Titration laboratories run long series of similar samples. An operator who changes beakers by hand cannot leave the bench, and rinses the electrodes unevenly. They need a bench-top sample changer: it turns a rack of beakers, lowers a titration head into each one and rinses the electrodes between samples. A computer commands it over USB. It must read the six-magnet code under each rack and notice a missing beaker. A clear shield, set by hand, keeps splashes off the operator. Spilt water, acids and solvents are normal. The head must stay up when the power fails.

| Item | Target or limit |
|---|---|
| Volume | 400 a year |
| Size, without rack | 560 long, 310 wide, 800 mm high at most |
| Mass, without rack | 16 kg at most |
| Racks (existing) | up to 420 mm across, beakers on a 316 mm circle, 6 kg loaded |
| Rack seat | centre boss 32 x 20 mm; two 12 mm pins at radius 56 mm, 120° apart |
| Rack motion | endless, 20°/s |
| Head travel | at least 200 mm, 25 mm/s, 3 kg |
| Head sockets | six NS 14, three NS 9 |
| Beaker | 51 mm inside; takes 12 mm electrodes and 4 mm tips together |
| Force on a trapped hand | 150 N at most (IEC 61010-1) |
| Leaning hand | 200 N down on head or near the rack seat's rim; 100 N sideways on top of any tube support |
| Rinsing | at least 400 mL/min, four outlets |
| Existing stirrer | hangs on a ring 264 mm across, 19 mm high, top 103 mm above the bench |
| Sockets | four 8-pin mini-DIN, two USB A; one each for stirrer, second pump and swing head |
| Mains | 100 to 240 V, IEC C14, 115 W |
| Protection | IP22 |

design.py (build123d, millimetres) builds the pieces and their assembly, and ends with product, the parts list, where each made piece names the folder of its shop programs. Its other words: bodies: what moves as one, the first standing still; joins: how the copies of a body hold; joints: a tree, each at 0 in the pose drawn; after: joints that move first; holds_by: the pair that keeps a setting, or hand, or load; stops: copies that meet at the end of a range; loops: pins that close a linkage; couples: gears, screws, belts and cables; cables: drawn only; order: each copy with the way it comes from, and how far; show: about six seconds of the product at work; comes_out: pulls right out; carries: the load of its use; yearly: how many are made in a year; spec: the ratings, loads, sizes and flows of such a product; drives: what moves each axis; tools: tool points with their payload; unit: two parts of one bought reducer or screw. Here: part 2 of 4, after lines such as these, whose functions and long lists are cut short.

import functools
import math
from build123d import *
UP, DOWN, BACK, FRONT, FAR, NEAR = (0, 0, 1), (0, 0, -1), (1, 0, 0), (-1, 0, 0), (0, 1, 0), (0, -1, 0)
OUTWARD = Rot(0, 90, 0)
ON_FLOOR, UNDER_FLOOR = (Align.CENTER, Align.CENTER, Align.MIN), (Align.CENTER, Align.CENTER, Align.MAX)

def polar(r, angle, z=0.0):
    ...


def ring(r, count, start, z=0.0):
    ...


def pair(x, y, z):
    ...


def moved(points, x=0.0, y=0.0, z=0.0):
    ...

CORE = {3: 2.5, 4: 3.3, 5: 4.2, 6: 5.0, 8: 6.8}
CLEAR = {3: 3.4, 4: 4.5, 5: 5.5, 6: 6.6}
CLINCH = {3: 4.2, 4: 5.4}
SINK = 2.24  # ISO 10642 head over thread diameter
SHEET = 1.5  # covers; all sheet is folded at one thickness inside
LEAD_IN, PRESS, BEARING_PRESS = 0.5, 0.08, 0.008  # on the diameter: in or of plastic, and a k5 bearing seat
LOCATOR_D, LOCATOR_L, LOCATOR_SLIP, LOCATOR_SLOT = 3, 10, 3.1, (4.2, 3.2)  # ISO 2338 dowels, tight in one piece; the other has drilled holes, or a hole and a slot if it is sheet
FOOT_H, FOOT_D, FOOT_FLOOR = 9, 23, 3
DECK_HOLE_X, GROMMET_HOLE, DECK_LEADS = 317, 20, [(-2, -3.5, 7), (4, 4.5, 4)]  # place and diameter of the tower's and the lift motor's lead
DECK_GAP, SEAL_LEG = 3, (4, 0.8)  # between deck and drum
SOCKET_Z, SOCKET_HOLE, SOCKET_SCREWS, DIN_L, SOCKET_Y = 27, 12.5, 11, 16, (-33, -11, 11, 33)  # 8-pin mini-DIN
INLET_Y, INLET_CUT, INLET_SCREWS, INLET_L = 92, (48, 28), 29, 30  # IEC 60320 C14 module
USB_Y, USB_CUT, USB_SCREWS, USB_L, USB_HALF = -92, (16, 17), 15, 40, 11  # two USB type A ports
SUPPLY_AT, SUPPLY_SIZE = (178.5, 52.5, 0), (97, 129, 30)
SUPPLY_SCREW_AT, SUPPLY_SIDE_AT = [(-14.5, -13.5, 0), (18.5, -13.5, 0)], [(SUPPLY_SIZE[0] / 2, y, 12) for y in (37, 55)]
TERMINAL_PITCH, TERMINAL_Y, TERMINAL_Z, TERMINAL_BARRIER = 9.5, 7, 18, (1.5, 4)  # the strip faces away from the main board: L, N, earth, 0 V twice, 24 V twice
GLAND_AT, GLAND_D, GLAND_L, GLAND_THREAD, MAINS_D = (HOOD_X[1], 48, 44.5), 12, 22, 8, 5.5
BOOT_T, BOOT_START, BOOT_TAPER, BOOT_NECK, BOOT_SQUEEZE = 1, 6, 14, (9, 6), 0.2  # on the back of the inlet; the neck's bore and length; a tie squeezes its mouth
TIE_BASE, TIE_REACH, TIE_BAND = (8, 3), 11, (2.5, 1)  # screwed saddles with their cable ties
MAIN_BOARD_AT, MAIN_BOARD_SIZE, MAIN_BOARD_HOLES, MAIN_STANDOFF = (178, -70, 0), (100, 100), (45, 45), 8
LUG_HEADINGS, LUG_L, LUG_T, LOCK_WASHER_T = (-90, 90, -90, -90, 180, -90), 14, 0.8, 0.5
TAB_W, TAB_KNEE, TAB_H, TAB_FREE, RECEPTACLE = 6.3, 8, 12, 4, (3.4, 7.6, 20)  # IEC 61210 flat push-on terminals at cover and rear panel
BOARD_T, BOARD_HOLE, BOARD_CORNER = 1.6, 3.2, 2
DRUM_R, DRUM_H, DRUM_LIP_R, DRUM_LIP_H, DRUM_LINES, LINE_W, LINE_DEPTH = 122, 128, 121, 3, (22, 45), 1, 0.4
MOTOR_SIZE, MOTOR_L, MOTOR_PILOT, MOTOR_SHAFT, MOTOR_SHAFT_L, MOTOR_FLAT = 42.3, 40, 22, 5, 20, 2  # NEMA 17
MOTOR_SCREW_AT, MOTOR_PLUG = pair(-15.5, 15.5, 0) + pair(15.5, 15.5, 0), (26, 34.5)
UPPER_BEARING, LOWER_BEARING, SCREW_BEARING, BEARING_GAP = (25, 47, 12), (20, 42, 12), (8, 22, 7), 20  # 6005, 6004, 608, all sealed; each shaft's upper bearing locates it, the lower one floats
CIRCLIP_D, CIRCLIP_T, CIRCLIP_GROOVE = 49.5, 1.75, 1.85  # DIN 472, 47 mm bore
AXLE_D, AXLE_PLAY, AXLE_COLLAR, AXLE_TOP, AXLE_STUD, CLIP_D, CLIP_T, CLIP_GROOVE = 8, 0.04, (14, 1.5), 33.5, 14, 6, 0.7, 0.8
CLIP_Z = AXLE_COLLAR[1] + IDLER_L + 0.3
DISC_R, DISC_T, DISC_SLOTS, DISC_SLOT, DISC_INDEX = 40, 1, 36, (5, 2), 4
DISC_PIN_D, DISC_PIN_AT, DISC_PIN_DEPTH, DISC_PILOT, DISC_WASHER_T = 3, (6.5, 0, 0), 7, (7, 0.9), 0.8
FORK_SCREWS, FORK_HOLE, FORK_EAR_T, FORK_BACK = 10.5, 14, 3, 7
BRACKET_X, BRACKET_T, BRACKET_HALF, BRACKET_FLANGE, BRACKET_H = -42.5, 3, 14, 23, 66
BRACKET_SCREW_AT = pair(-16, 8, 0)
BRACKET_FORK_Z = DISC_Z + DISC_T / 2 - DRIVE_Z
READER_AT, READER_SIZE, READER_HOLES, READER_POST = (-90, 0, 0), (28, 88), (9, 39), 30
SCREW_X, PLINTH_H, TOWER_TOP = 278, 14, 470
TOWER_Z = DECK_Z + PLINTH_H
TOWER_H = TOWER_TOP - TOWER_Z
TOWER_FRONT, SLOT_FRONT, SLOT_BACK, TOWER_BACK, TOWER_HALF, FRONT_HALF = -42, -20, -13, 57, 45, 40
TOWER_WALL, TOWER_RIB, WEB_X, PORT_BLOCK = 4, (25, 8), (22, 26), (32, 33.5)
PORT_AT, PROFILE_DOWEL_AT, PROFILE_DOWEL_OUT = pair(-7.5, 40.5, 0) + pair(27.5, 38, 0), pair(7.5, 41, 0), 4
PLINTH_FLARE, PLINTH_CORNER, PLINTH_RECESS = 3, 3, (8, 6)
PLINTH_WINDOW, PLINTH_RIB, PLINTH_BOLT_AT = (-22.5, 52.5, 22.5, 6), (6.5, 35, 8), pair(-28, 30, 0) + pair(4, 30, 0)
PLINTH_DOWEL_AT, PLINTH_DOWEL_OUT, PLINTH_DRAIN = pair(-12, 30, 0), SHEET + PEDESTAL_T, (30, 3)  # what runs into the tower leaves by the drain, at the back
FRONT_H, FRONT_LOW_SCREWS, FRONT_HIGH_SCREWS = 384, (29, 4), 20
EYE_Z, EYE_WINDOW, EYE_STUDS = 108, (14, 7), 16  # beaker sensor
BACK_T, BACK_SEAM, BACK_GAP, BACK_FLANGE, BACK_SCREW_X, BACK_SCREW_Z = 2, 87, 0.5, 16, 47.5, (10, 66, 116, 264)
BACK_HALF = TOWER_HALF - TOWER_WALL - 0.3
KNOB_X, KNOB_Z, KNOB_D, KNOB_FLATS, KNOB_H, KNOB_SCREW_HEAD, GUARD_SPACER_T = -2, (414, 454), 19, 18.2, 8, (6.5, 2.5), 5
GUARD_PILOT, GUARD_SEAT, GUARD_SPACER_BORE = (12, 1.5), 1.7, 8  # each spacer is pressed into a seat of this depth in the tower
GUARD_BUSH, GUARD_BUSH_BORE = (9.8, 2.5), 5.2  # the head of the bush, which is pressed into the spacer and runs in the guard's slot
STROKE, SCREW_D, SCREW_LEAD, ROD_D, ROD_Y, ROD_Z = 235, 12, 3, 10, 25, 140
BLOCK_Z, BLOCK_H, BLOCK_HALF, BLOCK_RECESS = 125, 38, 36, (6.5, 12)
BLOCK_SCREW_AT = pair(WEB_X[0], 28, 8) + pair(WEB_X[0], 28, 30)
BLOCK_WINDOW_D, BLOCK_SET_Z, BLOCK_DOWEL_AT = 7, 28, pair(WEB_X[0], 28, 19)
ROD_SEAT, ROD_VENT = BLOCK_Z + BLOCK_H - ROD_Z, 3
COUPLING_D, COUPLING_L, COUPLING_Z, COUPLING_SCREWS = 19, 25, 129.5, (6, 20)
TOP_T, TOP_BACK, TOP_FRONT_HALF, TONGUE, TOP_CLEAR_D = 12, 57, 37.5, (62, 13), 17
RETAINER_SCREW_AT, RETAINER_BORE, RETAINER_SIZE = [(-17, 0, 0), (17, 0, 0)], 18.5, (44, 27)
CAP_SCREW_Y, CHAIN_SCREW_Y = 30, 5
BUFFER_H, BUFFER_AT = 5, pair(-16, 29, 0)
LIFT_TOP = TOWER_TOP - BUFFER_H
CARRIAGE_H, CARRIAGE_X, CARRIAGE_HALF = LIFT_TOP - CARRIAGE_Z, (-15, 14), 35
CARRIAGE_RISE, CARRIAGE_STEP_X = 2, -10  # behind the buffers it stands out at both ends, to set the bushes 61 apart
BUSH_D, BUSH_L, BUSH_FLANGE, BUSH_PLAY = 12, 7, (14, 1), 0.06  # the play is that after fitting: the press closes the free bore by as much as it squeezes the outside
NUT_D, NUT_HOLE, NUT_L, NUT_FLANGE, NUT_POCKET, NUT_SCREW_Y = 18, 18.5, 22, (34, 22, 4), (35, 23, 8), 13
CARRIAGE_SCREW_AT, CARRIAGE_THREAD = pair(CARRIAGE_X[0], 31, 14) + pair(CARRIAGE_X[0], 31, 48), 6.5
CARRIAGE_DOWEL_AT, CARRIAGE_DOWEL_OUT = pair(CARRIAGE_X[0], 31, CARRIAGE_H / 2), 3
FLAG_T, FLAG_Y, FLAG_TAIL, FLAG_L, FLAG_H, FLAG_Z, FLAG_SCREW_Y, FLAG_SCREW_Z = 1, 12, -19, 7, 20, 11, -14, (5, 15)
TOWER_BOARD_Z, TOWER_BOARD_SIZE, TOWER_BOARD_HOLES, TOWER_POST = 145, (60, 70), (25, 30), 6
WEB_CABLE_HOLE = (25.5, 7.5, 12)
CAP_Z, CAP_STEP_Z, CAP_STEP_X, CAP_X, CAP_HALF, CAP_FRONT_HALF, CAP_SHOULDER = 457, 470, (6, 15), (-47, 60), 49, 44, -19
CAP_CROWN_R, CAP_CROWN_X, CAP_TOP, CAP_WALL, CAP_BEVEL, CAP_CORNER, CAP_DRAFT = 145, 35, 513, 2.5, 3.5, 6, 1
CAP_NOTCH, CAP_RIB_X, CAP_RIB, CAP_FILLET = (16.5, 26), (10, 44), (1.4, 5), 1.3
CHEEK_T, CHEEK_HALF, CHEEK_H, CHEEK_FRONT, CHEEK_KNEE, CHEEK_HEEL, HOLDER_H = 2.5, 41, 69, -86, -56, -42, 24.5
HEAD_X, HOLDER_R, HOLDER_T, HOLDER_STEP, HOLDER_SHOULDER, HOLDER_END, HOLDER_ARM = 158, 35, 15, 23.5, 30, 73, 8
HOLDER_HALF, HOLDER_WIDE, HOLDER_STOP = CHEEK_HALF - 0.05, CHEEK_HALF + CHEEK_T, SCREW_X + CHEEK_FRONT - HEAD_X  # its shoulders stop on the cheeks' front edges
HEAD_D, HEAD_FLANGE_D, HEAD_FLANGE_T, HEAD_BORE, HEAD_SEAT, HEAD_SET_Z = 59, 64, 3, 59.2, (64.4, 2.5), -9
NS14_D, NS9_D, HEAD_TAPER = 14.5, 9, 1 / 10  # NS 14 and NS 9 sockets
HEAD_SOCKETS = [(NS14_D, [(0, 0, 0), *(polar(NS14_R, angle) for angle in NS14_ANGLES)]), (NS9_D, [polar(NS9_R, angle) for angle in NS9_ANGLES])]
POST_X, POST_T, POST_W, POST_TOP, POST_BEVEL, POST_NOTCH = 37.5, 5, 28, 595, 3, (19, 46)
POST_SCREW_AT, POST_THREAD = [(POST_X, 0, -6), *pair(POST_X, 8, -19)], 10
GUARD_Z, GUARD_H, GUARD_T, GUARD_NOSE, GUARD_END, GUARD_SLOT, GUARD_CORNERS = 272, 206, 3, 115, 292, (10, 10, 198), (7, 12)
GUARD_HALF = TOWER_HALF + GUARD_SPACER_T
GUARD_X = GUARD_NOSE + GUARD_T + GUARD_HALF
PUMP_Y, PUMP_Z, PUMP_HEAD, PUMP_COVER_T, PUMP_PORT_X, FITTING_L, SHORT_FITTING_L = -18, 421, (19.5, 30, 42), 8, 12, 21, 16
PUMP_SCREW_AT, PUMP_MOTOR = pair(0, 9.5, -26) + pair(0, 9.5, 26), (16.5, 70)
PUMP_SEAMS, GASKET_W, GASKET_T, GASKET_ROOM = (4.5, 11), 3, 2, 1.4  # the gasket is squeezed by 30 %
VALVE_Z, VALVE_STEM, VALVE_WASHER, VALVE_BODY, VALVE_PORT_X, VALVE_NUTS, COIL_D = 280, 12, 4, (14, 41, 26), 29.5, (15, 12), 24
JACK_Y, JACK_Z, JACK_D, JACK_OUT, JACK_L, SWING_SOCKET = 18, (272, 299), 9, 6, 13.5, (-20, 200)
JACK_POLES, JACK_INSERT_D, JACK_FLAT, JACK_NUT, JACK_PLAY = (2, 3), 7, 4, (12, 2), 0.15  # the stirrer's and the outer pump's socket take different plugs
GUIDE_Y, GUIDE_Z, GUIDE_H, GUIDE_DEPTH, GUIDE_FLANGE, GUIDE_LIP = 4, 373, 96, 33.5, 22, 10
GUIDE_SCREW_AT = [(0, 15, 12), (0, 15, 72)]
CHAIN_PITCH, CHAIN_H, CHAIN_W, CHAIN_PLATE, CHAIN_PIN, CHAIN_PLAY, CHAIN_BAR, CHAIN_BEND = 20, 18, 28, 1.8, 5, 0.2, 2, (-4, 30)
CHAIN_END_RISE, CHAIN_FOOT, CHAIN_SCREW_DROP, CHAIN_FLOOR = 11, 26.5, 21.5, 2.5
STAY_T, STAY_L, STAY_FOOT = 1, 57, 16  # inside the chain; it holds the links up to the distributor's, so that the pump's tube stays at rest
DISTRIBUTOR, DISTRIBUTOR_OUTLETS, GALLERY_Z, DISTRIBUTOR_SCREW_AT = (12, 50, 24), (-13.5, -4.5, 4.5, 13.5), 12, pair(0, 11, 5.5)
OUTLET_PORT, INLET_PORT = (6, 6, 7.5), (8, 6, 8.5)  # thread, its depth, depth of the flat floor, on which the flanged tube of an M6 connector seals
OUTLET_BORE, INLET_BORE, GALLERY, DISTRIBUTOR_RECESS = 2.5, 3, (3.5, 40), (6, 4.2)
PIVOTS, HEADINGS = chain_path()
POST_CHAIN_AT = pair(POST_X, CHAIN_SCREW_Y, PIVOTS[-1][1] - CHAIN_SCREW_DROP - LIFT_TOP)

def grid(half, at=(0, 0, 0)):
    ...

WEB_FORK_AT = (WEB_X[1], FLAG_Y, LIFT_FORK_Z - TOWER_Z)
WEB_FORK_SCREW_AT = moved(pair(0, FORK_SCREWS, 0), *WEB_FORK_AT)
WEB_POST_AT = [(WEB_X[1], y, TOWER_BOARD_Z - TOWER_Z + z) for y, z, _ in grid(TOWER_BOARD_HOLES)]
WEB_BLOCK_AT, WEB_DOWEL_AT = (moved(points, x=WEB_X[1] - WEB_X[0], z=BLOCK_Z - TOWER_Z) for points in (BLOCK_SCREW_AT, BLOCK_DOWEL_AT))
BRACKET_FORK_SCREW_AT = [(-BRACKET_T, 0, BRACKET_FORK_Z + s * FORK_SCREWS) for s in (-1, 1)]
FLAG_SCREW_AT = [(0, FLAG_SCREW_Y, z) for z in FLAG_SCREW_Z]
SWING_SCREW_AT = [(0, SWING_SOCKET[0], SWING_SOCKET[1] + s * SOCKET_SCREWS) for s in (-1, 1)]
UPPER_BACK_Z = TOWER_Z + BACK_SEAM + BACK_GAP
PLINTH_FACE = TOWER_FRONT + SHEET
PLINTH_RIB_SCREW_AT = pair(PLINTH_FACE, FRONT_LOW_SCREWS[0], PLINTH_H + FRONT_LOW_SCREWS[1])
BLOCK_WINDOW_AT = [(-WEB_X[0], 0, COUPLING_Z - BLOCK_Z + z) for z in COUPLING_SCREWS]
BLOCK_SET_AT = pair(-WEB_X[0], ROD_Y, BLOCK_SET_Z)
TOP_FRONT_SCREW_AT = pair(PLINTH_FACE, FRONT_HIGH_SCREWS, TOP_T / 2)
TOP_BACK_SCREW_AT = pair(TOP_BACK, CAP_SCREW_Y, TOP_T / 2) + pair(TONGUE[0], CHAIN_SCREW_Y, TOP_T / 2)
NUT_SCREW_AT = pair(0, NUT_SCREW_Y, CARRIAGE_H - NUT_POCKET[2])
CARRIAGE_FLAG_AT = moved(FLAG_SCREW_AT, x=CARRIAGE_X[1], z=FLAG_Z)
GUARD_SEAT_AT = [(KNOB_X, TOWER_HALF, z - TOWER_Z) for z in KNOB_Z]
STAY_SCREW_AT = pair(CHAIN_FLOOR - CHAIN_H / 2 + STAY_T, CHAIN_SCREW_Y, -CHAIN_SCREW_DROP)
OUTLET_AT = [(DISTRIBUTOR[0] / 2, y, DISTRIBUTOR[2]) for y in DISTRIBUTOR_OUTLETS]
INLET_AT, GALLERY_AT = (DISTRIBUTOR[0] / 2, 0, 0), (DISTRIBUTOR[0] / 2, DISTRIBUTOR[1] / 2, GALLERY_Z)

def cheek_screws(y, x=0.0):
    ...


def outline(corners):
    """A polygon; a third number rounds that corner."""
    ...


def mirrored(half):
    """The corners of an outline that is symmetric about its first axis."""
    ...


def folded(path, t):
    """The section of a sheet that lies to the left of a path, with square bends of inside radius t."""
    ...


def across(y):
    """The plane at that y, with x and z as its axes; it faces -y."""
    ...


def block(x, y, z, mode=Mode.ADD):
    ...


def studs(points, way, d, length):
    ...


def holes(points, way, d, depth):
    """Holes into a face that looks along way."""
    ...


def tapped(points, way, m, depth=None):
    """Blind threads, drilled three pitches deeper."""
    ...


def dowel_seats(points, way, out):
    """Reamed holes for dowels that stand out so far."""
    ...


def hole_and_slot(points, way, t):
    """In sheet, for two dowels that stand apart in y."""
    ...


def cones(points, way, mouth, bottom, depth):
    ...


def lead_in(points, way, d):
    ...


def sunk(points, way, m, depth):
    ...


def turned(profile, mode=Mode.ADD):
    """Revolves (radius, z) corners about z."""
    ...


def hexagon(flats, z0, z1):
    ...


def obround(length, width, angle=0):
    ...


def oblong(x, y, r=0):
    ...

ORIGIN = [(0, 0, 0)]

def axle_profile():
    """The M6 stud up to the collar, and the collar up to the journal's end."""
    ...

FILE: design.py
def make_idler_axle():
    stud, upper = axle_profile()
    with BuildPart() as part:
        turned([(0, -AXLE_STUD), *stud, *upper, (0, AXLE_TOP)])
        turned([(r, CLIP_Z + z) for r, z in ((CLIP_D / 2, 0), (AXLE_D, 0), (AXLE_D, CLIP_GROOVE), (CLIP_D / 2, CLIP_GROOVE))], Mode.SUBTRACT)
    return part.part


def make_slotted_disc():
    with BuildPart() as part:
        with BuildSketch():
            Circle(DISC_R)
            with PolarLocations(DISC_R, DISC_SLOTS):
                Rectangle(2 * DISC_SLOT[0], DISC_SLOT[1], mode=Mode.SUBTRACT)
            with Locations((-DISC_R, 0)):
                Rectangle(2 * DISC_SLOT[0], DISC_INDEX, mode=Mode.SUBTRACT)
        extrude(amount=DISC_T)
        holes(ORIGIN, DOWN, DISC_PILOT[0], DISC_T)
        holes([DISC_PIN_AT], DOWN, DISC_PIN_D, DISC_T)
    return part.part


def make_sensor_bracket():
    with BuildPart() as part:
        extrude(Plane.XZ * folded([(0, -BRACKET_H), (0, 0), (-BRACKET_FLANGE, 0)], BRACKET_T), BRACKET_HALF, both=True)
        holes(BRACKET_SCREW_AT, UP, CLEAR[4], BRACKET_T)
        holes([(-BRACKET_T, 0, BRACKET_FORK_Z)], FRONT, FORK_HOLE, BRACKET_T)
        holes(BRACKET_FORK_SCREW_AT, FRONT, 3, BRACKET_T)
    return part.part


# ---------------------------------------------------------------- tower


def plinth_outline(flare=0):
    front, back, ramp = TOWER_FRONT - flare, TOWER_BACK + flare, SLOT_BACK - flare * math.tan(math.radians(22.5))
    narrow, wide, outer, inner = FRONT_HALF + flare, TOWER_HALF + flare, PLINTH_CORNER + flare, 2 * PLINTH_FLARE + 1 - flare
    return outline(mirrored([(front, narrow, outer), (ramp - (wide - narrow), narrow, inner), (ramp, wide, outer), (back, wide, outer)]))


def plinth_rib():
    return oblong((PLINTH_FACE, PLINTH_FACE + PLINTH_RIB[0]), (-PLINTH_RIB[1], PLINTH_RIB[1]), 1)


def plinth_window():
    x0, x1, half, corner = PLINTH_WINDOW
    return oblong((x0, x1), (-half, half), corner)


def make_plinth():
    with BuildPart() as part:
        loft([plinth_outline(PLINTH_FLARE).face(), (Plane.XY.offset(PLINTH_H) * plinth_outline()).face()], ruled=True)
        extrude(Plane.XY.offset(PLINTH_H) * plinth_rib(), PLINTH_RIB[2])
        extrude(plinth_window(), PLINTH_H, mode=Mode.SUBTRACT)
        holes(PLINTH_BOLT_AT, DOWN, 6, PLINTH_H)
        holes(PORT_AT, DOWN, CLEAR[4], PLINTH_H)
        holes(PORT_AT, DOWN, *PLINTH_RECESS)
        holes(PLINTH_RIB_SCREW_AT, FRONT, 3, PLINTH_RIB[0])
        block((0, TOWER_BACK + PLINTH_FLARE), (-PLINTH_DRAIN[0] / 2, PLINTH_DRAIN[0] / 2), (0, PLINTH_DRAIN[1]), Mode.SUBTRACT)
        dowel_seats(PLINTH_DOWEL_AT, DOWN, PLINTH_DOWEL_OUT)
        dowel_seats(moved(PROFILE_DOWEL_AT, z=PLINTH_H), UP, PROFILE_DOWEL_OUT)
    return part.part


def tower_section():
    inner, rib_end, rib_in = TOWER_HALF - TOWER_WALL, SLOT_BACK + TOWER_RIB[0], TOWER_HALF - TOWER_RIB[1]
    return outline(mirrored([(WEB_X[0], inner, 1), (rib_end, inner, 1), (rib_end, rib_in, 1), (SLOT_BACK, rib_in, 1), (SLOT_BACK, TOWER_HALF, 3), (TOWER_BACK, TOWER_HALF, 2),
                             (TOWER_BACK, inner, 0.5), (PORT_BLOCK[0], inner, 1), (*PORT_BLOCK, 2), (WEB_X[1], PORT_BLOCK[1], 1)]))


def make_tower_profile():
    with BuildPart() as part:
        extrude(tower_section(), TOWER_H)
        tapped(PORT_AT, DOWN, 4)
        tapped(moved(PORT_AT, z=TOWER_H), UP, 4)
        holes(PROFILE_DOWEL_AT, DOWN, LOCATOR_SLIP, PROFILE_DOWEL_OUT + 1)
        holes(moved(PROFILE_DOWEL_AT, z=TOWER_H), UP, LOCATOR_SLIP, PROFILE_DOWEL_OUT + 1)
        holes(WEB_BLOCK_AT, BACK, CLEAR[4], TOWER_WALL)
        holes(WEB_DOWEL_AT, BACK, LOCATOR_SLIP, TOWER_WALL)
        holes(WEB_POST_AT + WEB_FORK_SCREW_AT, BACK, 3, TOWER_WALL)
        holes([WEB_FORK_AT], BACK, FORK_HOLE, TOWER_WALL)
        holes([(WEB_X[1], *WEB_CABLE_HOLE[:2])], BACK, WEB_CABLE_HOLE[2], TOWER_WALL)
        for way in (NEAR, FAR):
            sunk([(BACK_SCREW_X, way[1] * TOWER_HALF, z) for z in BACK_SCREW_Z], way, 3, TOWER_WALL)
            guard_seats = [(x, way[1] * y, z) for x, y, z in GUARD_SEAT_AT]
            holes(guard_seats, way, 5, TOWER_RIB[1])
            holes(guard_seats, way, GUARD_PILOT[0], GUARD_SEAT)
    return part.part


def block_outline():
    return oblong((-WEB_X[0], WEB_X[0]), (-BLOCK_HALF, BLOCK_HALF), 2)


def make_motor_block():
    with BuildPart() as part:
        extrude(block_outline(), BLOCK_H)
        for at, d, depth in (([(0, 0, BLOCK_H)], SCREW_BEARING[1], BLOCK_H), (pair(0, ROD_Y, BLOCK_H), ROD_D, ROD_SEAT)):
            holes(at, UP, d, depth)
            lead_in(at, UP, d)
        holes(pair(0, ROD_Y, 0), DOWN, ROD_VENT, BLOCK_H)
        holes(MOTOR_SCREW_AT, DOWN, CLEAR[3], BLOCK_H)
        holes(moved(MOTOR_SCREW_AT, z=BLOCK_H), UP, *BLOCK_RECESS)
        tapped(BLOCK_SCREW_AT, BACK, 4)
        dowel_seats(BLOCK_DOWEL_AT, BACK, TOWER_WALL)
        holes(BLOCK_WINDOW_AT, FRONT, BLOCK_WINDOW_D, WEB_X[0])
        holes(BLOCK_SET_AT, FRONT, 4, WEB_X[0])
    return part.part


def top_plate_outline():
    return outline(mirrored([(PLINTH_FACE, TOP_FRONT_HALF, 2), (SLOT_BACK, TOP_FRONT_HALF, 3.2), (SLOT_BACK, TOWER_HALF, 3), (TOP_BACK, TOWER_HALF, 3), (TOP_BACK, TONGUE[1], 3.2), TONGUE]))


def make_top_plate():
    with BuildPart() as part:
        extrude(top_plate_outline(), TOP_T)
        holes(ORIGIN, DOWN, TOP_CLEAR_D, TOP_T)
        holes([(0, 0, TOP_T)], UP, *SCREW_BEARING[1:])
        lead_in([(0, 0, TOP_T)], UP, SCREW_BEARING[1])
        holes(pair(0, ROD_Y, 0), DOWN, ROD_D, TOP_T)
        lead_in(pair(0, ROD_Y, 0), DOWN, ROD_D)
        holes(PORT_AT, DOWN, CLEAR[4], TOP_T)
        dowel_seats(PROFILE_DOWEL_AT, DOWN, PROFILE_DOWEL_OUT)
        holes(RETAINER_SCREW_AT, DOWN, 3, TOP_T)
        tapped(TOP_FRONT_SCREW_AT, FRONT, 3)
        tapped(TOP_BACK_SCREW_AT, BACK, 3)
        for way in (NEAR, FAR):
            holes([(0, way[1] * TOWER_HALF, TOP_T / 2)], way, 4, TOWER_HALF - ROD_Y)
    return part.part


def make_bearing_retainer():
    with BuildPart() as part:
        extrude(obround(*RETAINER_SIZE), SHEET)
        holes(ORIGIN, DOWN, RETAINER_BORE, SHEET)
        holes(RETAINER_SCREW_AT, DOWN, CLEAR[3], SHEET)
    return part.part


def carriage_outline():
    return oblong(CARRIAGE_X, (-CARRIAGE_HALF, CARRIAGE_HALF), 2)


def make_carriage():
    low, high = -CARRIAGE_RISE, CARRIAGE_H + CARRIAGE_RISE
    with BuildPart() as part:
        extrude(Plane.XY.offset(low) * carriage_outline(), high - low)
        for z in ((low, 0), (CARRIAGE_H, high)):
            block((CARRIAGE_X[0], CARRIAGE_STEP_X), (-CARRIAGE_HALF, CARRIAGE_HALF), z, Mode.SUBTRACT)
        holes(pair(0, ROD_Y, low), DOWN, BUSH_D, high - low)
        lead_in(pair(0, ROD_Y, low), DOWN, BUSH_D)
        lead_in(pair(0, ROD_Y, high), UP, BUSH_D)
        holes([(0, 0, low)], DOWN, NUT_HOLE, high - low)
        extrude(Plane.XY.offset(high) * obround(*NUT_POCKET[:2], 90), -NUT_POCKET[2] - CARRIAGE_RISE, mode=Mode.SUBTRACT)
        dowel_seats(CARRIAGE_DOWEL_AT, FRONT, CARRIAGE_DOWEL_OUT)
        tapped(NUT_SCREW_AT, UP, 3)
        tapped(CARRIAGE_SCREW_AT, FRONT, 4, CARRIAGE_THREAD)
        tapped(CARRIAGE_FLAG_AT, BACK, 3)
    return part.part


def make_lift_flag():
    edge = FLAG_Y + FLAG_T / 2
    with BuildPart() as part:
        extrude(folded([(FLAG_L, edge), (0, edge), (0, FLAG_TAIL)], FLAG_T), FLAG_H)
        holes(FLAG_SCREW_AT, FRONT, CLEAR[3], FLAG_T)
    return part.part


def make_front_cover():
    depth = SLOT_FRONT - TOWER_FRONT
    with BuildPart() as part:
        extrude(folded([(depth, FRONT_HALF), (0, FRONT_HALF), (0, -FRONT_HALF), (depth, -FRONT_HALF)], SHEET), FRONT_H)
        holes(pair(0, *FRONT_LOW_SCREWS) + pair(0, FRONT_HIGH_SCREWS, TOWER_H + TOP_T / 2), FRONT, CLEAR[3], SHEET)
        extrude(Plane.YZ * Pos(0, EYE_Z) * obround(*EYE_WINDOW), SHEET, mode=Mode.SUBTRACT)
        holes(pair(0, EYE_STUDS, EYE_Z), FRONT, 3, SHEET)
    return part.part


def back_panel(z0, z1):
    """A folded panel between the tower's walls; its origin is on its outer face, at its lower edge."""
    extrude(folded([(-BACK_FLANGE, -BACK_HALF), (0, -BACK_HALF), (0, BACK_HALF), (-BACK_FLANGE, BACK_HALF)], BACK_T), z1 - z0)
    for way in (NEAR, FAR):
        holes([(BACK_SCREW_X - TOWER_BACK, way[1] * BACK_HALF, TOWER_Z + z - z0) for z in BACK_SCREW_Z if z0 < TOWER_Z + z < z1], way, CLINCH[3], BACK_T)


def make_lower_back_panel():
    with BuildPart() as part:
        back_panel(TOWER_Z + BACK_GAP, TOWER_Z + BACK_SEAM)
    return part.part


def jack_section(more=0):
    """Round with one flat, which keeps a socket from turning in the panel."""
    with BuildSketch() as sketch:
        Circle(JACK_D / 2 + more)
        with Locations((JACK_FLAT + more, 0)):
            Rectangle(JACK_D, JACK_D, align=(Align.MIN, Align.CENTER), mode=Mode.SUBTRACT)
    return sketch.sketch


def make_upper_back_panel():
    w, h, pump = PUMP_HEAD[1] / 2 + 0.4, PUMP_HEAD[2] / 2 + 0.4, PUMP_Z - UPPER_BACK_Z
    with BuildPart() as part:
        back_panel(UPPER_BACK_Z, TOWER_TOP - BACK_GAP)
        extrude(Plane.YZ * oblong((PUMP_Y - w, PUMP_Y + w), (pump - h, pump + h), 1), -BACK_T, mode=Mode.SUBTRACT)
        holes(moved(PUMP_SCREW_AT, y=PUMP_Y, z=pump) + moved(SWING_SCREW_AT, z=-UPPER_BACK_Z), BACK, CLEAR[3], BACK_T)
        holes([(0, PUMP_Y, VALVE_Z - UPPER_BACK_Z), (0, SWING_SOCKET[0], SWING_SOCKET[1] - UPPER_BACK_Z)], BACK, SOCKET_HOLE, BACK_T)
        for z in JACK_Z:
            extrude(Pos(0, JACK_Y, z - UPPER_BACK_Z) * OUTWARD * jack_section(JACK_PLAY), -BACK_T, mode=Mode.SUBTRACT)
        holes(moved(GUIDE_SCREW_AT, y=GUIDE_Y, z=GUIDE_Z - UPPER_BACK_Z), BACK, CLINCH[3], BACK_T)
    return part.part


def pump_opening(more=0):
    y, z = PUMP_HEAD[1] / 2 + more, PUMP_HEAD[2] / 2 + more
    return oblong((-y, y), (-z, z), 1)


def make_pump_gasket():  # between the pump's flange and the panel
    with BuildPart() as part:
        extrude(pump_opening(GASKET_W), GASKET_T)
        extrude(pump_opening(), GASKET_T, mode=Mode.SUBTRACT)
    return part.part


def make_cable_guide():
    bend, neck, foot, lip = 2 * SHEET, GUIDE_DEPTH - 9, CAP_Z - GUIDE_Z - 2, (18, 75)
    wall = [(bend, 0), (neck, 0, 3), (GUIDE_DEPTH - 2, -4.5, 2), (GUIDE_DEPTH, 12, 2), (neck, lip[0] - 2), (neck, lip[0]), (GUIDE_DEPTH - bend, lip[0]),
            (GUIDE_DEPTH - bend, lip[1]), (neck, lip[1]), (neck, lip[1] + 2), (GUIDE_DEPTH, GUIDE_H - 12, 2), (GUIDE_DEPTH - 2, GUIDE_H + 5.5, 2), (neck, GUIDE_H, 3),
            (bend + SHEET, GUIDE_H), (bend + SHEET, foot), (bend, foot)]
    with BuildPart() as part:
        extrude(across(SHEET) * outline(wall), SHEET)
        extrude(folded([(0, GUIDE_FLANGE), (0, 0), (bend + 1, 0)], SHEET), foot)
        extrude(Plane.XY.offset(lip[0]) * folded([(neck, 0), (GUIDE_DEPTH, 0), (GUIDE_DEPTH, GUIDE_LIP)], SHEET), lip[1] - lip[0])
        holes(GUIDE_SCREW_AT, FRONT, CLEAR[3], SHEET)
    return part.part


@functools.cache
def cap_body(inset):
    """The cap as a solid, that much inside its skin, from 1 below the rim."""
    slope, high = math.tan(math.radians(CAP_DRAFT)), CAP_TOP - CAP_Z + 1

    def plan(z):
        i = inset + slope * z
        corner, ramp = CAP_CORNER - i, CAP_SHOULDER + i * math.tan(math.radians(22.5))
        half = [(CAP_X[0] + i, CAP_FRONT_HALF - i, corner), (ramp - CAP_HALF + CAP_FRONT_HALF, CAP_FRONT_HALF - i, 2 + i), (ramp, CAP_HALF - i, corner), (CAP_X[1] - i, CAP_HALF - i, corner)]
        return (Plane.XY.offset(z) * outline(mirrored(half))).face()

    with BuildPart() as part:
        loft([plan(-1), plan(high)], ruled=True)
        with Locations((CAP_CROWN_X, 0, CAP_TOP - CAP_Z - CAP_CROWN_R)):
            Cylinder(CAP_CROWN_R - inset, 3 * CAP_HALF, rotation=(90, 0, 0), mode=Mode.INTERSECT)
        chamfer(max(part.faces(), key=lambda f: f.center().Z).edges(), CAP_BEVEL - 0.6 * inset)
        if inset:
            fillet([e for e in part.edges() if e.center().Z > 0 and abs(e.tangent_at(0.5).Z) < 0.9], CAP_FILLET)
    return part.part


def cap_underside(reach):
    """All that lies under the cap's stepped rim and in its notch, out to that reach."""
    step = CAP_STEP_Z - CAP_Z
    with BuildPart() as part:
        rim = [(-reach, -reach), (-reach, step), (CAP_STEP_X[0], step), (CAP_STEP_X[1], 0), (reach, 0), (reach, -reach)]
        extrude(Plane.XZ * outline(rim), reach, both=True)
        half, high = CAP_NOTCH
        extrude(Plane.YZ.offset(TOWER_BACK - 3) * outline([(-half - 2, 0), (half + 2, 0), (half, high), (-half, high)]), reach - TOWER_BACK + 3)
    return part.part


@functools.cache
def cap_room():
    """The hollow of the cap, less the ribs that stand on the top plate."""
    seat, (thick, deep) = TOWER_TOP + TOP_T - CAP_Z, CAP_RIB
    inner, rise = CAP_HALF - CAP_WALL - deep, CAP_TOP - CAP_Z - seat
    with BuildPart() as part:
        add(cap_body(CAP_WALL))
        with BuildPart(mode=Mode.SUBTRACT):
            for x in CAP_RIB_X:
                for s in (-1, 1):
                    extrude(Plane.XY.offset(seat) * oblong((x - thick / 2 + 0.2, x + thick / 2 - 0.2), sorted((s * inner, s * CAP_HALF))), rise, taper=-0.5)
        fillet(part.edges(Select.NEW), CAP_FILLET / 2)
    return part.part


def cap_screws():
    z = TOWER_TOP + TOP_T / 2 - CAP_Z
    return pair(CAP_X[1] - z * math.tan(math.radians(CAP_DRAFT)) - 0.05, CAP_SCREW_Y, z)


def cap_moulding():
    with BuildPart() as part:
        add(cap_body(0))
        add(cap_room(), mode=Mode.SUBTRACT)
        add(cap_underside(2 * CAP_X[1]), mode=Mode.SUBTRACT)
    return part.part


def make_cap():
    with BuildPart() as part:
        add(cap_moulding())
        sunk(cap_screws(), BACK, 3, CAP_WALL + 1)
        holes(moved(cap_screws(), x=1), BACK, SINK * 3, 1)
    return part.part


# ---------------------------------------------------------------- lift


def make_lift_bracket():
    web, outer = CARRIAGE_X[0], CHEEK_HALF + CHEEK_T
    bend = web - 2 * CHEEK_T
    cheek = [(bend, 0), (CHEEK_FRONT, 0, 1), (CHEEK_FRONT, -HOLDER_H, 1), (CHEEK_KNEE, -HOLDER_H, 2), (CHEEK_HEEL, -CHEEK_H, 2), (bend, -CHEEK_H)]
    with BuildPart() as part:
        extrude(folded([(bend - 1, -outer), (web, -outer), (web, outer), (bend - 1, outer)], CHEEK_T), -CARRIAGE_H)
        for y in (-CHEEK_HALF, outer):
            extrude(across(y) * outline(cheek), CHEEK_T)
        holes(moved(CARRIAGE_SCREW_AT, z=-CARRIAGE_H), BACK, CLEAR[4], CHEEK_T)
        hole_and_slot(moved(CARRIAGE_DOWEL_AT, z=-CARRIAGE_H), BACK, CHEEK_T)
        for way in (NEAR, FAR):
            holes(cheek_screws(way[1] * outer), way, CLEAR[4], CHEEK_T)
    return part.part


def holder_outline():
    reach = math.hypot(HOLDER_SHOULDER, HOLDER_WIDE)
    tangent = math.degrees(math.atan2(HOLDER_WIDE, HOLDER_SHOULDER) + math.acos(HOLDER_R / reach))
    x, y, _ = polar(HOLDER_R, tangent)
    arm, (half, step) = HOLDER_HALF - HOLDER_ARM, POST_NOTCH
    with BuildSketch() as sketch:
        Circle(HOLDER_R)
        add(outline(mirrored([(x, y), (HOLDER_SHOULDER, HOLDER_WIDE), (HOLDER_END, HOLDER_WIDE), (HOLDER_END, arm, 1), (step, arm, 4.5), (step, half, 2), (POST_X, half, 4.5)])))
    return sketch.sketch


def make_head_holder():
    with BuildPart() as part:
        extrude(holder_outline(), -HOLDER_H)
        block((-HOLDER_R, HOLDER_STEP), (-HOLDER_WIDE, HOLDER_WIDE), (-HOLDER_H, -HOLDER_T), Mode.SUBTRACT)
        for s in (-1, 1):
            block((HOLDER_STOP, HOLDER_END), (s * HOLDER_HALF, s * HOLDER_WIDE), (-HOLDER_H, 0), Mode.SUBTRACT)
        holes(ORIGIN, UP, HEAD_BORE, HOLDER_H)
        holes(ORIGIN, UP, *HEAD_SEAT)
        holes(POST_SCREW_AT, BACK, 4, POST_THREAD)
        holes([(0, HOLDER_HALF, HEAD_SET_Z)], FAR, 4, HOLDER_HALF - HEAD_D / 2 + 1)
        for way in (NEAR, FAR):
            points = cheek_screws(way[1] * HOLDER_HALF, SCREW_X - HEAD_X)
            tapped(points[:2], way, 4)
            holes(points[2:], way, 4, HOLDER_ARM)
    return part.part


def head_profile():
    r, flange, c = HEAD_D / 2, HEAD_FLANGE_D / 2, LEAD_IN
    return [(r - c, -HOLDER_T), (r, c - HOLDER_T), (r, -HEAD_FLANGE_T), (flange, -HEAD_FLANGE_T), (flange, -c), (flange - c, 0)]


def make_titration_head():
    with BuildPart() as part:
        turned([(0, -HOLDER_T), *head_profile(), (0, 0)])
        for mouth, points in HEAD_SOCKETS:
            cones(points, UP, mouth, mouth - HOLDER_T * HEAD_TAPER, HOLDER_T)
    return part.part


def make_chain_post():
    top = POST_TOP - LIFT_TOP
    with BuildPart() as part:
        extrude(Plane.XZ * outline([(0, -HOLDER_H), (POST_T, -HOLDER_H), (POST_T, top - POST_BEVEL), (POST_T - POST_BEVEL, top), (0, top)]), POST_W / 2, both=True)
        holes(moved(POST_SCREW_AT, x=-POST_X), FRONT, CLEAR[4], POST_T)
        holes(moved(POST_CHAIN_AT, x=-POST_X), FRONT, 3, POST_T)
    return part.part


def make_splash_guard():
    end, outer, (w, low, high), (foot, head) = GUARD_END - GUARD_X, GUARD_HALF + GUARD_T, GUARD_SLOT, GUARD_CORNERS
    with BuildPart() as part:
        with BuildSketch():
            for r, mode in ((outer, Mode.ADD), (GUARD_HALF, Mode.SUBTRACT)):
                Circle(r, mode=mode)
                Rectangle(end, 2 * r, align=(Align.MIN, Align.CENTER), mode=mode)
        extrude(amount=GUARD_H)
        for cut in (Pos(SCREW_X + KNOB_X - GUARD_X, (low + high) / 2) * obround(high - low, w, 90), outline([(end - foot, 0), (end, 0), (end, foot)]),
                    outline([(end - head, GUARD_H), (end, GUARD_H), (end, GUARD_H - 1.5 * head)])):
            extrude(Plane.XZ * cut, outer, both=True, mode=Mode.SUBTRACT)
    return part.part


def guard_spacer_profile():
    """The outside, from the pilot's end; z = 0 lies on the tower."""
    pilot, c = (GUARD_PILOT[0] + PRESS) / 2, 0.3
    return [(pilot - c, -GUARD_PILOT[1]), (pilot, c - GUARD_PILOT[1]), (pilot, 0), (KNOB_D / 2, 0), (KNOB_D / 2, GUARD_SPACER_T)]


def make_guard_spacer():
    with BuildPart() as part:
        turned([(0, -GUARD_PILOT[1]), *guard_spacer_profile(), (0, GUARD_SPACER_T)])
        holes([(0, 0, GUARD_SPACER_T)], UP, GUARD_SPACER_BORE, GUARD_SPACER_T + GUARD_PILOT[1])
    return part.part


def guard_bush_profile():
    """The outside, from the shank's end; z = 0 lies on the spacer."""
    shank_r, (head, high), c = (GUARD_SPACER_BORE + PRESS) / 2, GUARD_BUSH, 0.3
    return [(shank_r - c, -GUARD_SPACER_T), (shank_r, c - GUARD_SPACER_T), (shank_r, 0), (head / 2, 0), (head / 2, high)]


def make_guard_bush():
    with BuildPart() as part:
        turned([(0, -GUARD_SPACER_T), *guard_bush_profile(), (0, GUARD_BUSH[1])])
        holes([(0, 0, GUARD_BUSH[1])], UP, GUARD_BUSH_BORE, GUARD_SPACER_T + GUARD_BUSH[1])
    return part.part


def make_chain_stay():  # its origin is the chain's first pivot; leads run between its two blades
    floor, half, fit, lean = CHAIN_FLOOR - CHAIN_H / 2, CHAIN_INSIDE - CHAIN_PLAY, CHAIN_H / 2 - CHAIN_BAR - CHAIN_PLAY, math.radians(HEADINGS[0])
    bend, on_link = floor + 2 * STAY_T, lambda x, z: (x * math.cos(lean) + z * math.sin(lean), z * math.cos(lean) - x * math.sin(lean))
    knee = (bend + fit * math.cos(lean)) / math.sin(lean)
    blade = [(bend, -CHAIN_FOOT), (-0.5, -CHAIN_FOOT), (fit - 0.5, -CHAIN_FOOT / 2), on_link(fit, CHAIN_PITCH / 10), (*on_link(fit, STAY_L), 2), (*on_link(-fit, STAY_L), 2), on_link(-fit, knee)]
    with BuildPart() as part:
        extrude(Plane.XY.offset(-CHAIN_FOOT) * folded([(bend + 1, half), (floor, half), (floor, -half), (bend + 1, -half)], STAY_T), STAY_FOOT)
        for y in (STAY_T - half, half):
            extrude(across(y) * outline(blade), STAY_T)
        holes(STAY_SCREW_AT, BACK, CLEAR[3], STAY_T)
    return part.part


def make_distributor():
    t, w, h = DISTRIBUTOR
    with BuildPart() as part:
        block((0, t), (-w / 2, w / 2), (0, h))
        for points, way, (m, thread, depth) in ((OUTLET_AT, UP, OUTLET_PORT), ([GALLERY_AT], FAR, OUTLET_PORT), ([INLET_AT], DOWN, INLET_PORT)):
            holes(points, way, CORE[m], depth)
            holes(points, way, m, thread)
        holes(OUTLET_AT, UP, OUTLET_BORE, h - GALLERY_Z)
        holes([INLET_AT], DOWN, INLET_BORE, GALLERY_Z)
        holes([GALLERY_AT], FAR, *GALLERY)
        holes(DISTRIBUTOR_SCREW_AT, FRONT, CLEAR[3], t)
        holes(moved(DISTRIBUTOR_SCREW_AT, x=t), BACK, *DISTRIBUTOR_RECESS)
    return part.part

# ---------------------------------------------------------------- boards


def board(size, half):
    with BuildPart() as part:
        extrude(oblong((-size[0] / 2, size[0] / 2), (-size[1] / 2, size[1] / 2), BOARD_CORNER), BOARD_T)
        holes(grid(half), DOWN, BOARD_HOLE, BOARD_T)
    return part.part


def make_main_board():
    return board(MAIN_BOARD_SIZE, MAIN_BOARD_HOLES)


def make_tower_board():
    return board(TOWER_BOARD_SIZE, TOWER_BOARD_HOLES)


def make_reader_board():
    return board(READER_SIZE, READER_HOLES)


# ---------------------------------------------------------------- standard parts


def hex_socket(flats, top, depth):
    with BuildSketch() as sketch:
        RegularPolygon(flats / 2, 6, major_radius=False)
    extrude(Plane.XY.offset(top) * sketch.sketch, -depth, mode=Mode.SUBTRACT)


def shank(d, length):
    return [(0, -length), (0.39 * d, -length), (d / 2, 0.12 * d - length)]


@functools.cache
def make_cap_screw(d, length):
    head, key = {3: (5.5, 2.5), 4: (7, 3), 5: (8.5, 4), 6: (10, 5)}[d]
    with BuildPart() as part:
        turned([*shank(d, length), (d / 2, 0), (head / 2, 0), (head / 2, 0.9 * d), (head / 2 - 0.1 * d, d), (0, d)])
        hex_socket(key, d, 0.55 * d)
    return part.part


@functools.cache
def make_button_screw(d, length):
    head, high, key = 0.95 * d, 0.55 * d, {3: 2, 4: 2.5}[d]
    with BuildPart() as part:
        with BuildSketch(Plane.XZ):
            with BuildLine():
                Polyline((0.4 * d, high), (0, high), *shank(d, length), (d / 2, 0), (head, 0), (head, 0.15 * high))
                RadiusArc((head, 0.15 * high), (0.4 * d, high), -d)
            make_face()
        revolve(axis=Axis.Z)
        hex_socket(key, high, 0.6 * high)
    return part.part


@functools.cache
def make_sunk_screw(d, length):
    with BuildPart() as part:
        turned([*shank(d, length), (d / 2, (1 - SINK) * d / 2), (SINK * d / 2, 0), (0, 0)])
        hex_socket({3: 2, 4: 2.5}[d], 0, 0.44 * d)
    return part.part


@functools.cache
def make_set_screw(d, length):
    with BuildPart() as part:
        turned([*shank(d, length), (d / 2, 0), (0, 0)])
        hex_socket(d / 2, 0, 0.39 * length)
    return part.part


@functools.cache
def make_nut(d, collar=0):
    flats, high = {3: (5.5, 2.4), 4: (7, 3.2), 6: (10, 5.2), 8: (13, 6.8)}[d]
    with BuildPart() as part:
        hexagon(flats, 0, high)
        edge = 0.12 * high
        turned([(0, 0), (flats / 2, 0), (flats * 0.58, edge), (flats * 0.58, high - edge), (flats / 2, high), (0, high)], Mode.INTERSECT)
        if collar:
            turned([(0, high), (0.47 * flats, high), (0.4 * flats, high + collar), (0, high + collar)])
        holes(ORIGIN, DOWN, d, high + collar)
    return part.part


@functools.cache
def make_tube(bore, d, length):
    with BuildPart() as part:
        Cylinder(d / 2, length, align=ON_FLOOR)
        if bore:
            holes(ORIGIN, DOWN, bore, length)
    return part.part


@functools.cache
def make_pin(d, length, ends=0.4):
    with BuildPart() as part:
        Cylinder(d / 2, length, align=ON_FLOOR)
        chamfer(part.edges().filter_by(GeomType.CIRCLE), ends)
    return part.part


def make_bush():
    bore, r, (flange, t) = (ROD_D + BUSH_PLAY + PRESS) / 2, (BUSH_D + PRESS) / 2, BUSH_FLANGE
    with BuildPart() as part:
        turned([(bore, t - BUSH_L), (r - 0.4, t - BUSH_L), (r, t - BUSH_L + 0.5), (r, 0), (flange / 2, 0), (flange / 2, t), (bore + 0.3, t), (bore, t - 0.3)])
    return part.part


@functools.cache
def make_stud(d, length):
    with BuildPart() as part:
        Cylinder(d / 2, length, align=ON_FLOOR)
        chamfer(part.edges().sort_by(Axis.Z)[-1], 0.12 * d)
    return part.part


@functools.cache
def make_clinch_nut(d):
    body, high = {3: (6.3, 1.5), 4: (7.9, 2)}[d]
    with BuildPart() as part:
        turned([(d / 2, -0.9), (CLINCH[d] / 2, -0.9), (CLINCH[d] / 2, 0), (body / 2, 0), (body / 2, high), (d / 2, high)])
    return part.part


def ring_split(bore, d):
    return bore + 0.32 * (d - bore)


@functools.cache
def make_inner_ring(bore, d, width):
    return make_tube(bore, ring_split(bore, d), width)


@functools.cache
def make_outer_ring(bore, d, width):
    split, land = ring_split(bore, d) / 2 + 0.05, d / 2 - 0.125 * (d - bore)
    with BuildPart() as part:
        turned([(split, 0.3), (land, 0.3), (land, 0), (d / 2, 0), (d / 2, width), (land, width), (land, width - 0.3), (split, width - 0.3)])
    return part.part


def make_circlip():
    with BuildPart() as part:
        Cylinder(CIRCLIP_D / 2, CIRCLIP_T, align=ON_FLOOR)
        holes([(0.8, 0, 0)], DOWN, CIRCLIP_D - 7.2, CIRCLIP_T)
        block((0, CIRCLIP_D), (-4, 4), (0, CIRCLIP_T), Mode.SUBTRACT)
    return part.part


def make_e_clip():
    with BuildPart() as part:
        Cylinder(6, CLIP_T, align=ON_FLOOR)
        holes(ORIGIN, DOWN, CLIP_D, CLIP_T)
        block((0, 6), (-2.6, 2.6), (0, CLIP_T), Mode.SUBTRACT)
    return part.part


def make_locknut():
    with BuildPart() as part:
        turned([(10, 0), (16, 0), (16, 4.5), (13, 6), (10, 6)])
        with PolarLocations(16, 4):
            Box(4, 4, 12, mode=Mode.SUBTRACT)
    return part.part


def make_buffer():
    with BuildPart() as part:
        turned([(0, 0), (5, 0), (4.2, -BUFFER_H), (0, -BUFFER_H)])
    return part.part


def make_foot():
    with BuildPart() as part:
        turned([(2.2, 0), (FOOT_D / 2, 0), (FOOT_D / 2 - 1, -FOOT_H, 1.5), (5, -FOOT_H), (5, -FOOT_FLOOR), (2.2, -FOOT_FLOOR)])
    return part.part


@functools.cache
def make_hex_post(length):
    with BuildPart() as part:
        hexagon(5.5, 0, length)
        studs(ORIGIN, DOWN, 3, 5)
        holes([(0, 0, length)], UP, 3, min(length - 1, 7))
    return part.part


def make_deck_grommet():
    r = GROMMET_HOLE / 2
    with BuildPart() as part:
        turned([(0, 2), (r + 2.5, 2, 1), (r + 2.5, 0), (r, 0), (r, -SHEET), (r + 0.8, -SHEET), (r - 1, -SHEET - 2), (0, -SHEET - 2)])
        for x, y, d in DECK_LEADS:
            holes([(x, y, 2)], UP, d, SHEET + 4)
    return part.part


def make_push_grommet(d, length):
    r = d / 2
    with BuildPart() as part:
        turned([(r - 1.5, 1.5), (r + 1, 1.5), (r + 1, 0), (r, 0), (r, -length), (r - 1.5, -length)])
    return part.part


def make_deck_seal():  # its back is 4.4 thick when free, and is drawn squeezed by 32 %
    edge, (leg, t) = DRUM_R + DECK_GAP, SEAL_LEG
    section = mirrored([(DRUM_R, SHEET / 2 + t, 0.5), (edge + leg, SHEET / 2 + t), (edge + leg, SHEET / 2), (edge, SHEET / 2)])
    with BuildPart() as part:
        revolve(Rot(0, 0, -90) * (Plane.XZ * outline(section)), Axis.Z, 180)
    return part.part


def make_spring_pin():
    with BuildPart() as part:
        add(make_pin(DISC_PIN_D + PRESS, 8))
        holes(ORIGIN, DOWN, DISC_PIN_D - 1.2, 8)
        block((0, DISC_PIN_D), (-0.15, 0.15), (0, 8), Mode.SUBTRACT)
    return part.part


@functools.cache
def make_earth_lug():
    with BuildPart() as part:
        Cylinder(4, LUG_T, align=ON_FLOOR)
        block((0, LUG_L), (-2, 2), (0, LUG_T))
        block((LUG_L / 2, LUG_L), (-2, 2), (0, 3.5))
        holes(ORIGIN, DOWN, 4.3, LUG_T)
    return part.part


def make_earth_tab():
    with BuildPart() as part:
        Cylinder(4, LUG_T, align=ON_FLOOR)
        extrude(Plane.XZ * folded([(0, 0), (TAB_KNEE, 0), (TAB_KNEE, TAB_H)], LUG_T), TAB_W / 2, both=True)
        holes(ORIGIN, DOWN, 4.3, LUG_T)
    return part.part


def make_receptacle():
    t, w, length = RECEPTACLE
    with BuildPart() as part:
        extrude(oblong((-t / 2, t / 2), (-w / 2, w / 2), 1), length)
        block((0.02 - LUG_T / 2, LUG_T / 2 - 0.02), (-TAB_W / 2, TAB_W / 2), (0, TAB_H - TAB_FREE + 0.5), Mode.SUBTRACT)
    return part.part


# ---------------------------------------------------------------- bought units


def make_motor():
    h, c = MOTOR_SIZE / 2, 4
    with BuildPart() as part:
        extrude(outline(mirrored([(-h, h - c), (c - h, h), (h - c, h), (h, h - c)])), -MOTOR_L)
        studs(ORIGIN, UP, MOTOR_PILOT - 0.04, 2)
        block((h - 1, MOTOR_PLUG[0]), (-8, 8), (-MOTOR_PLUG[1] - 4.5, 4.5 - MOTOR_PLUG[1]))
        holes([(0, 0, 2)], UP, MOTOR_SHAFT + 0.1, MOTOR_L)
        holes([(0, 0, -8)], UP, 22.4, 24)
        holes(MOTOR_SCREW_AT, UP, 3, 5)
    return part.part


def make_motor_rotor():
    with BuildPart() as part:
        studs([(0, 0, 3 - MOTOR_L)], UP, MOTOR_SHAFT, MOTOR_L - 3 + MOTOR_SHAFT_L)
        studs([(0, 0, -31.9)], UP, 22, 23.8)
        block((MOTOR_FLAT, MOTOR_SHAFT), (-MOTOR_SHAFT, MOTOR_SHAFT), (5, MOTOR_SHAFT_L), Mode.SUBTRACT)
    return part.part


SCREW_END = BLOCK_Z + MOTOR_SHAFT_L + 1
SCREW_SEATS = (BLOCK_Z + BLOCK_H - SCREW_END, TOWER_TOP + TOP_T - SCREW_BEARING[2] - SCREW_END)
SCREW_L = SCREW_SEATS[1] + SCREW_BEARING[2] + 11
JOURNAL_FLAT = 3.5


def make_lead_screw():
    j, seat, (low, high) = SCREW_BEARING[0] / 2, (SCREW_BEARING[0] + BEARING_PRESS) / 2, SCREW_SEATS
    with BuildPart() as part:
        turned([*shank(2 * j, 0), (j, low - SCREW_BEARING[2] - 1), (seat, low - SCREW_BEARING[2]), (seat, low), (SCREW_D / 2, low), (SCREW_D / 2, high), (j, high),
                (j, SCREW_L - 1), (j - 1, SCREW_L), (0, SCREW_L)])
        block((JOURNAL_FLAT, j), (-j, j), (0, 9), Mode.SUBTRACT)
    return part.part


def make_lead_nut():
    with BuildPart() as part:
        extrude(obround(*NUT_FLANGE[:2], 90), NUT_FLANGE[2])
        studs(ORIGIN, DOWN, NUT_D, NUT_L)
        holes([(0, 0, NUT_FLANGE[2])], UP, SCREW_D + 0.2, NUT_L + NUT_FLANGE[2])
        holes(pair(0, NUT_SCREW_Y, 0), DOWN, CLEAR[3], NUT_FLANGE[2])
    return part.part


def make_coupling():
    with BuildPart() as part:
        Cylinder(COUPLING_D / 2, COUPLING_L, align=ON_FLOOR)
        holes(ORIGIN, DOWN, MOTOR_SHAFT, COUPLING_L)
        holes([(0, 0, COUPLING_L)], UP, SCREW_BEARING[0], COUPLING_L - 10)
        holes([(COUPLING_D / 2, 0, z) for z in COUPLING_SCREWS], BACK, 4, COUPLING_D / 2)
        for z, s in ((10.5, 1), (12.5, -1), (14.5, 1)):
            block((-s * 5, s * COUPLING_D), (-COUPLING_D, COUPLING_D), (z, z + 0.6), Mode.SUBTRACT)
    return part.part


def make_fork_sensor():
    with BuildPart() as part:
        extrude(obround(2 * FORK_SCREWS + 6, 6), -FORK_EAR_T)
        block((-6, 6), (-3, 3), (-FORK_BACK, 10))
        block((-1.6, 1.6), (-3, 3), (4, 10), Mode.SUBTRACT)
        holes([(s * FORK_SCREWS, 0, 0) for s in (-1, 1)], UP, 3.2, FORK_EAR_T)
    return part.part


def make_beaker_sensor():
    with BuildPart() as part:
        block((0, 3), (-EYE_STUDS - 4, EYE_STUDS + 4), (-6, 6))
        block((0, 11), (-10, 10), (-6, 6))
        extrude(Plane.YZ * obround(EYE_WINDOW[0] - 0.6, EYE_WINDOW[1] - 0.6), -SHEET)
        holes(pair(0, EYE_STUDS, 0), FRONT, 3.2, 3)
    return part.part


def make_power_supply():
    x, y, h = SUPPLY_SIZE[0] / 2, SUPPLY_SIZE[1] / 2, SUPPLY_SIZE[2]
    with BuildPart() as part:
        block((-x, x), (-y, y), (0, h))
        block((-x + 1, x - 1), (y - 2 * TERMINAL_Y, y), (TERMINAL_Z, h), Mode.SUBTRACT)
        studs([(TERMINAL_PITCH * k, y - TERMINAL_Y, TERMINAL_Z) for k in range(-3, 4)], UP, 6, 2)
        with Locations((0, y - TERMINAL_Y, TERMINAL_Z)), GridLocations(TERMINAL_PITCH, 0, 8, 1):
            Box(TERMINAL_BARRIER[0], 2 * TERMINAL_Y, TERMINAL_BARRIER[1], align=ON_FLOOR)
        holes(SUPPLY_SCREW_AT, DOWN, 3, 5)
        holes(SUPPLY_SIDE_AT, BACK, 3, 5)
    return part.part


def make_gland():
    with BuildPart() as part:
        hexagon(15, 0, 3.5)
        turned([(0, -GLAND_THREAD), (GLAND_D / 2, -GLAND_THREAD), (GLAND_D / 2, 5.5), (8.4, 5.5), (8.4, 16, 1), (8, GLAND_L - 3, 3), (6, GLAND_L), (0, GLAND_L)])
        holes([(0, 0, GLAND_L)], UP, MAINS_D, GLAND_L + GLAND_THREAD)
    return part.part


def make_gland_nut():
    with BuildPart() as part:
        hexagon(17, 0, 5)
        holes(ORIGIN, DOWN, GLAND_D, 5)
    return part.part


def make_tie(bore):
    (w, t), (band, wall) = TIE_BASE, TIE_BAND
    with BuildPart() as part:
        extrude(oblong((-w / 2, TIE_REACH + w / 2), (-w / 2, w / 2), 2), t)
        studs([(TIE_REACH, -band / 2, t + bore / 2 + wall / 2)], FAR, bore + 2 * wall, band)
        holes([(TIE_REACH, -band / 2, t + bore / 2 + wall / 2)], NEAR, bore, band)
        holes(ORIGIN, DOWN, CLEAR[3], t)
    return part.part


def panel_flange(half_y, half_z, screws, t=SHEET):
    """The tapped flange of a socket that is screwed from outside; x = 0 is the panel's outer face."""
    block((-t - 3, -t), (-half_y, half_y), (-half_z, half_z))
    holes(moved(screws, x=-t), BACK, 3, 3)


def make_mains_inlet():
    y, z = INLET_CUT[0] / 2 - 0.3, INLET_CUT[1] / 2 - 0.3
    with BuildPart() as part:
        extrude(Plane.YZ.offset(1) * oblong((-y, y), (-z, z), 1), -INLET_L - 1)
        panel_flange(INLET_SCREWS + 4, z + 2, pair(0, INLET_SCREWS, 0))
        extrude(Plane.YZ.offset(1) * outline([(-21, -8), (3, -8), (3, 3), (-2, 8), (-16, 8), (-21, 3)]), -15, mode=Mode.SUBTRACT)
        for py, pz in ((-16, -2), (-9, 2), (-2, -2)):
            block((-14, -2), (py - 1, py + 1), (pz - 2, pz + 2))
        block((1, 2), (5, 10), (-10, 10))
        extrude(across(21) * outline([(1, -8), (4.5, -8), (2, 8), (1, 8)]), 9)
    return part.part


def make_inlet_boot():  # with the tie round its neck
    y, z, (bore, neck) = INLET_CUT[0] / 2 - 0.3, INLET_CUT[1] / 2 - 0.3, BOOT_NECK
    end = -INLET_L - BOOT_TAPER
    with BuildPart() as part:
        for more, mode in ((BOOT_T, Mode.ADD), (0, Mode.SUBTRACT)):
            mouth, throat = oblong((-y - more, y + more), (-z - more, z + more), 1 + more), oblong((-bore / 2 - more, bore / 2 + more), (-bore / 2 - more, bore / 2 + more), bore / 3 + more)
            extrude(Plane.YZ.offset(-BOOT_START) * mouth, BOOT_START - INLET_L - more, mode=mode)
            loft([(Plane.YZ.offset(-INLET_L - more) * mouth).face(), (Plane.YZ.offset(end - more) * throat).face()], ruled=True, mode=mode)
            extrude(Plane.YZ.offset(end) * throat, -neck, mode=mode)
            if more:
                studs([(end - neck + 1, 0, 0)], BACK, bore + 5, TIE_BAND[0])
    return part.part


def make_boot_tie():
    (band, wall), inside = TIE_BAND, BOOT_T - BOOT_SQUEEZE
    y, z, start = INLET_CUT[0] / 2 - 0.3, INLET_CUT[1] / 2 - 0.3, -2 * BOOT_START
    with BuildPart() as part:
        for more, mode in ((inside + wall, Mode.ADD), (inside, Mode.SUBTRACT)):
            extrude(Plane.YZ.offset(start) * oblong((-y - more, y + more), (-z - more, z + more), 1 + more), -band, mode=mode)
        block((start + wall, start - band - wall), (-y / 2 - band, -y / 2 + band), (-z - BOOT_T, -z - BOOT_T - 4))
    return part.part


def make_usb_hub():
    y, z = USB_CUT[0] / 2 - 0.4, USB_CUT[1] / 2 - 0.4
    with BuildPart() as part:
        block((-SHEET, 0), (-y, y), (-z, z))
        block((-USB_L, -SHEET), (-USB_HALF, USB_HALF), (-10, 10))
        panel_flange(USB_SCREWS + 4, 10, pair(0, USB_SCREWS, 0))
        for level in (-4, 4):
            block((-9, 0), (-6.25, 6.25), (level - 2.55, level + 2.55), Mode.SUBTRACT)
            block((-9, -1), (-5.5, 5.5), (level + 0.2, level + 2))
    return part.part


def make_din_socket():
    with BuildPart() as part:
        studs(ORIGIN, FRONT, SOCKET_HOLE - 0.5, DIN_L)
        panel_flange(8, SOCKET_SCREWS + 3, [(0, 0, s * SOCKET_SCREWS) for s in (-1, 1)])
        holes(ORIGIN, BACK, 9.6, 7)
        studs([(-7, 0, 0)], BACK, 8, 6)
        holes([(-1, y, z) for y, z, _ in ring(2.6, 8, 0)], BACK, 0.9, 5)
    return part.part


def make_jack():
    with BuildPart() as part:
        studs([(0, 0, -BACK_T)], DOWN, JACK_NUT[0], 3)
        extrude(Plane.XY.offset(-BACK_T) * jack_section(), BACK_T + JACK_NUT[1])
        studs([(0, 0, JACK_NUT[1])], UP, JACK_D, JACK_OUT - JACK_NUT[1])
        block((JACK_FLAT, JACK_D), (-JACK_D, JACK_D), (0, JACK_OUT), Mode.SUBTRACT)
        extrude(jack_section((JACK_INSERT_D - JACK_D) / 2), JACK_OUT, both=True, mode=Mode.SUBTRACT)
    return part.part


def make_jack_insert(poles):
    """It carries all contacts, clear of the shell, and has the keyway."""
    face = JACK_OUT - 0.5
    with BuildPart() as part:
        extrude(jack_section((JACK_INSERT_D - JACK_D) / 2), -JACK_L)
        studs(ORIGIN, UP, JACK_INSERT_D - 1.6, face)
        holes(ring(1.4, poles, 180 / poles, face), UP, 1, face)
        block((1.9, JACK_INSERT_D), (-0.5, 0.5), (0, face), Mode.SUBTRACT)
    return part.part
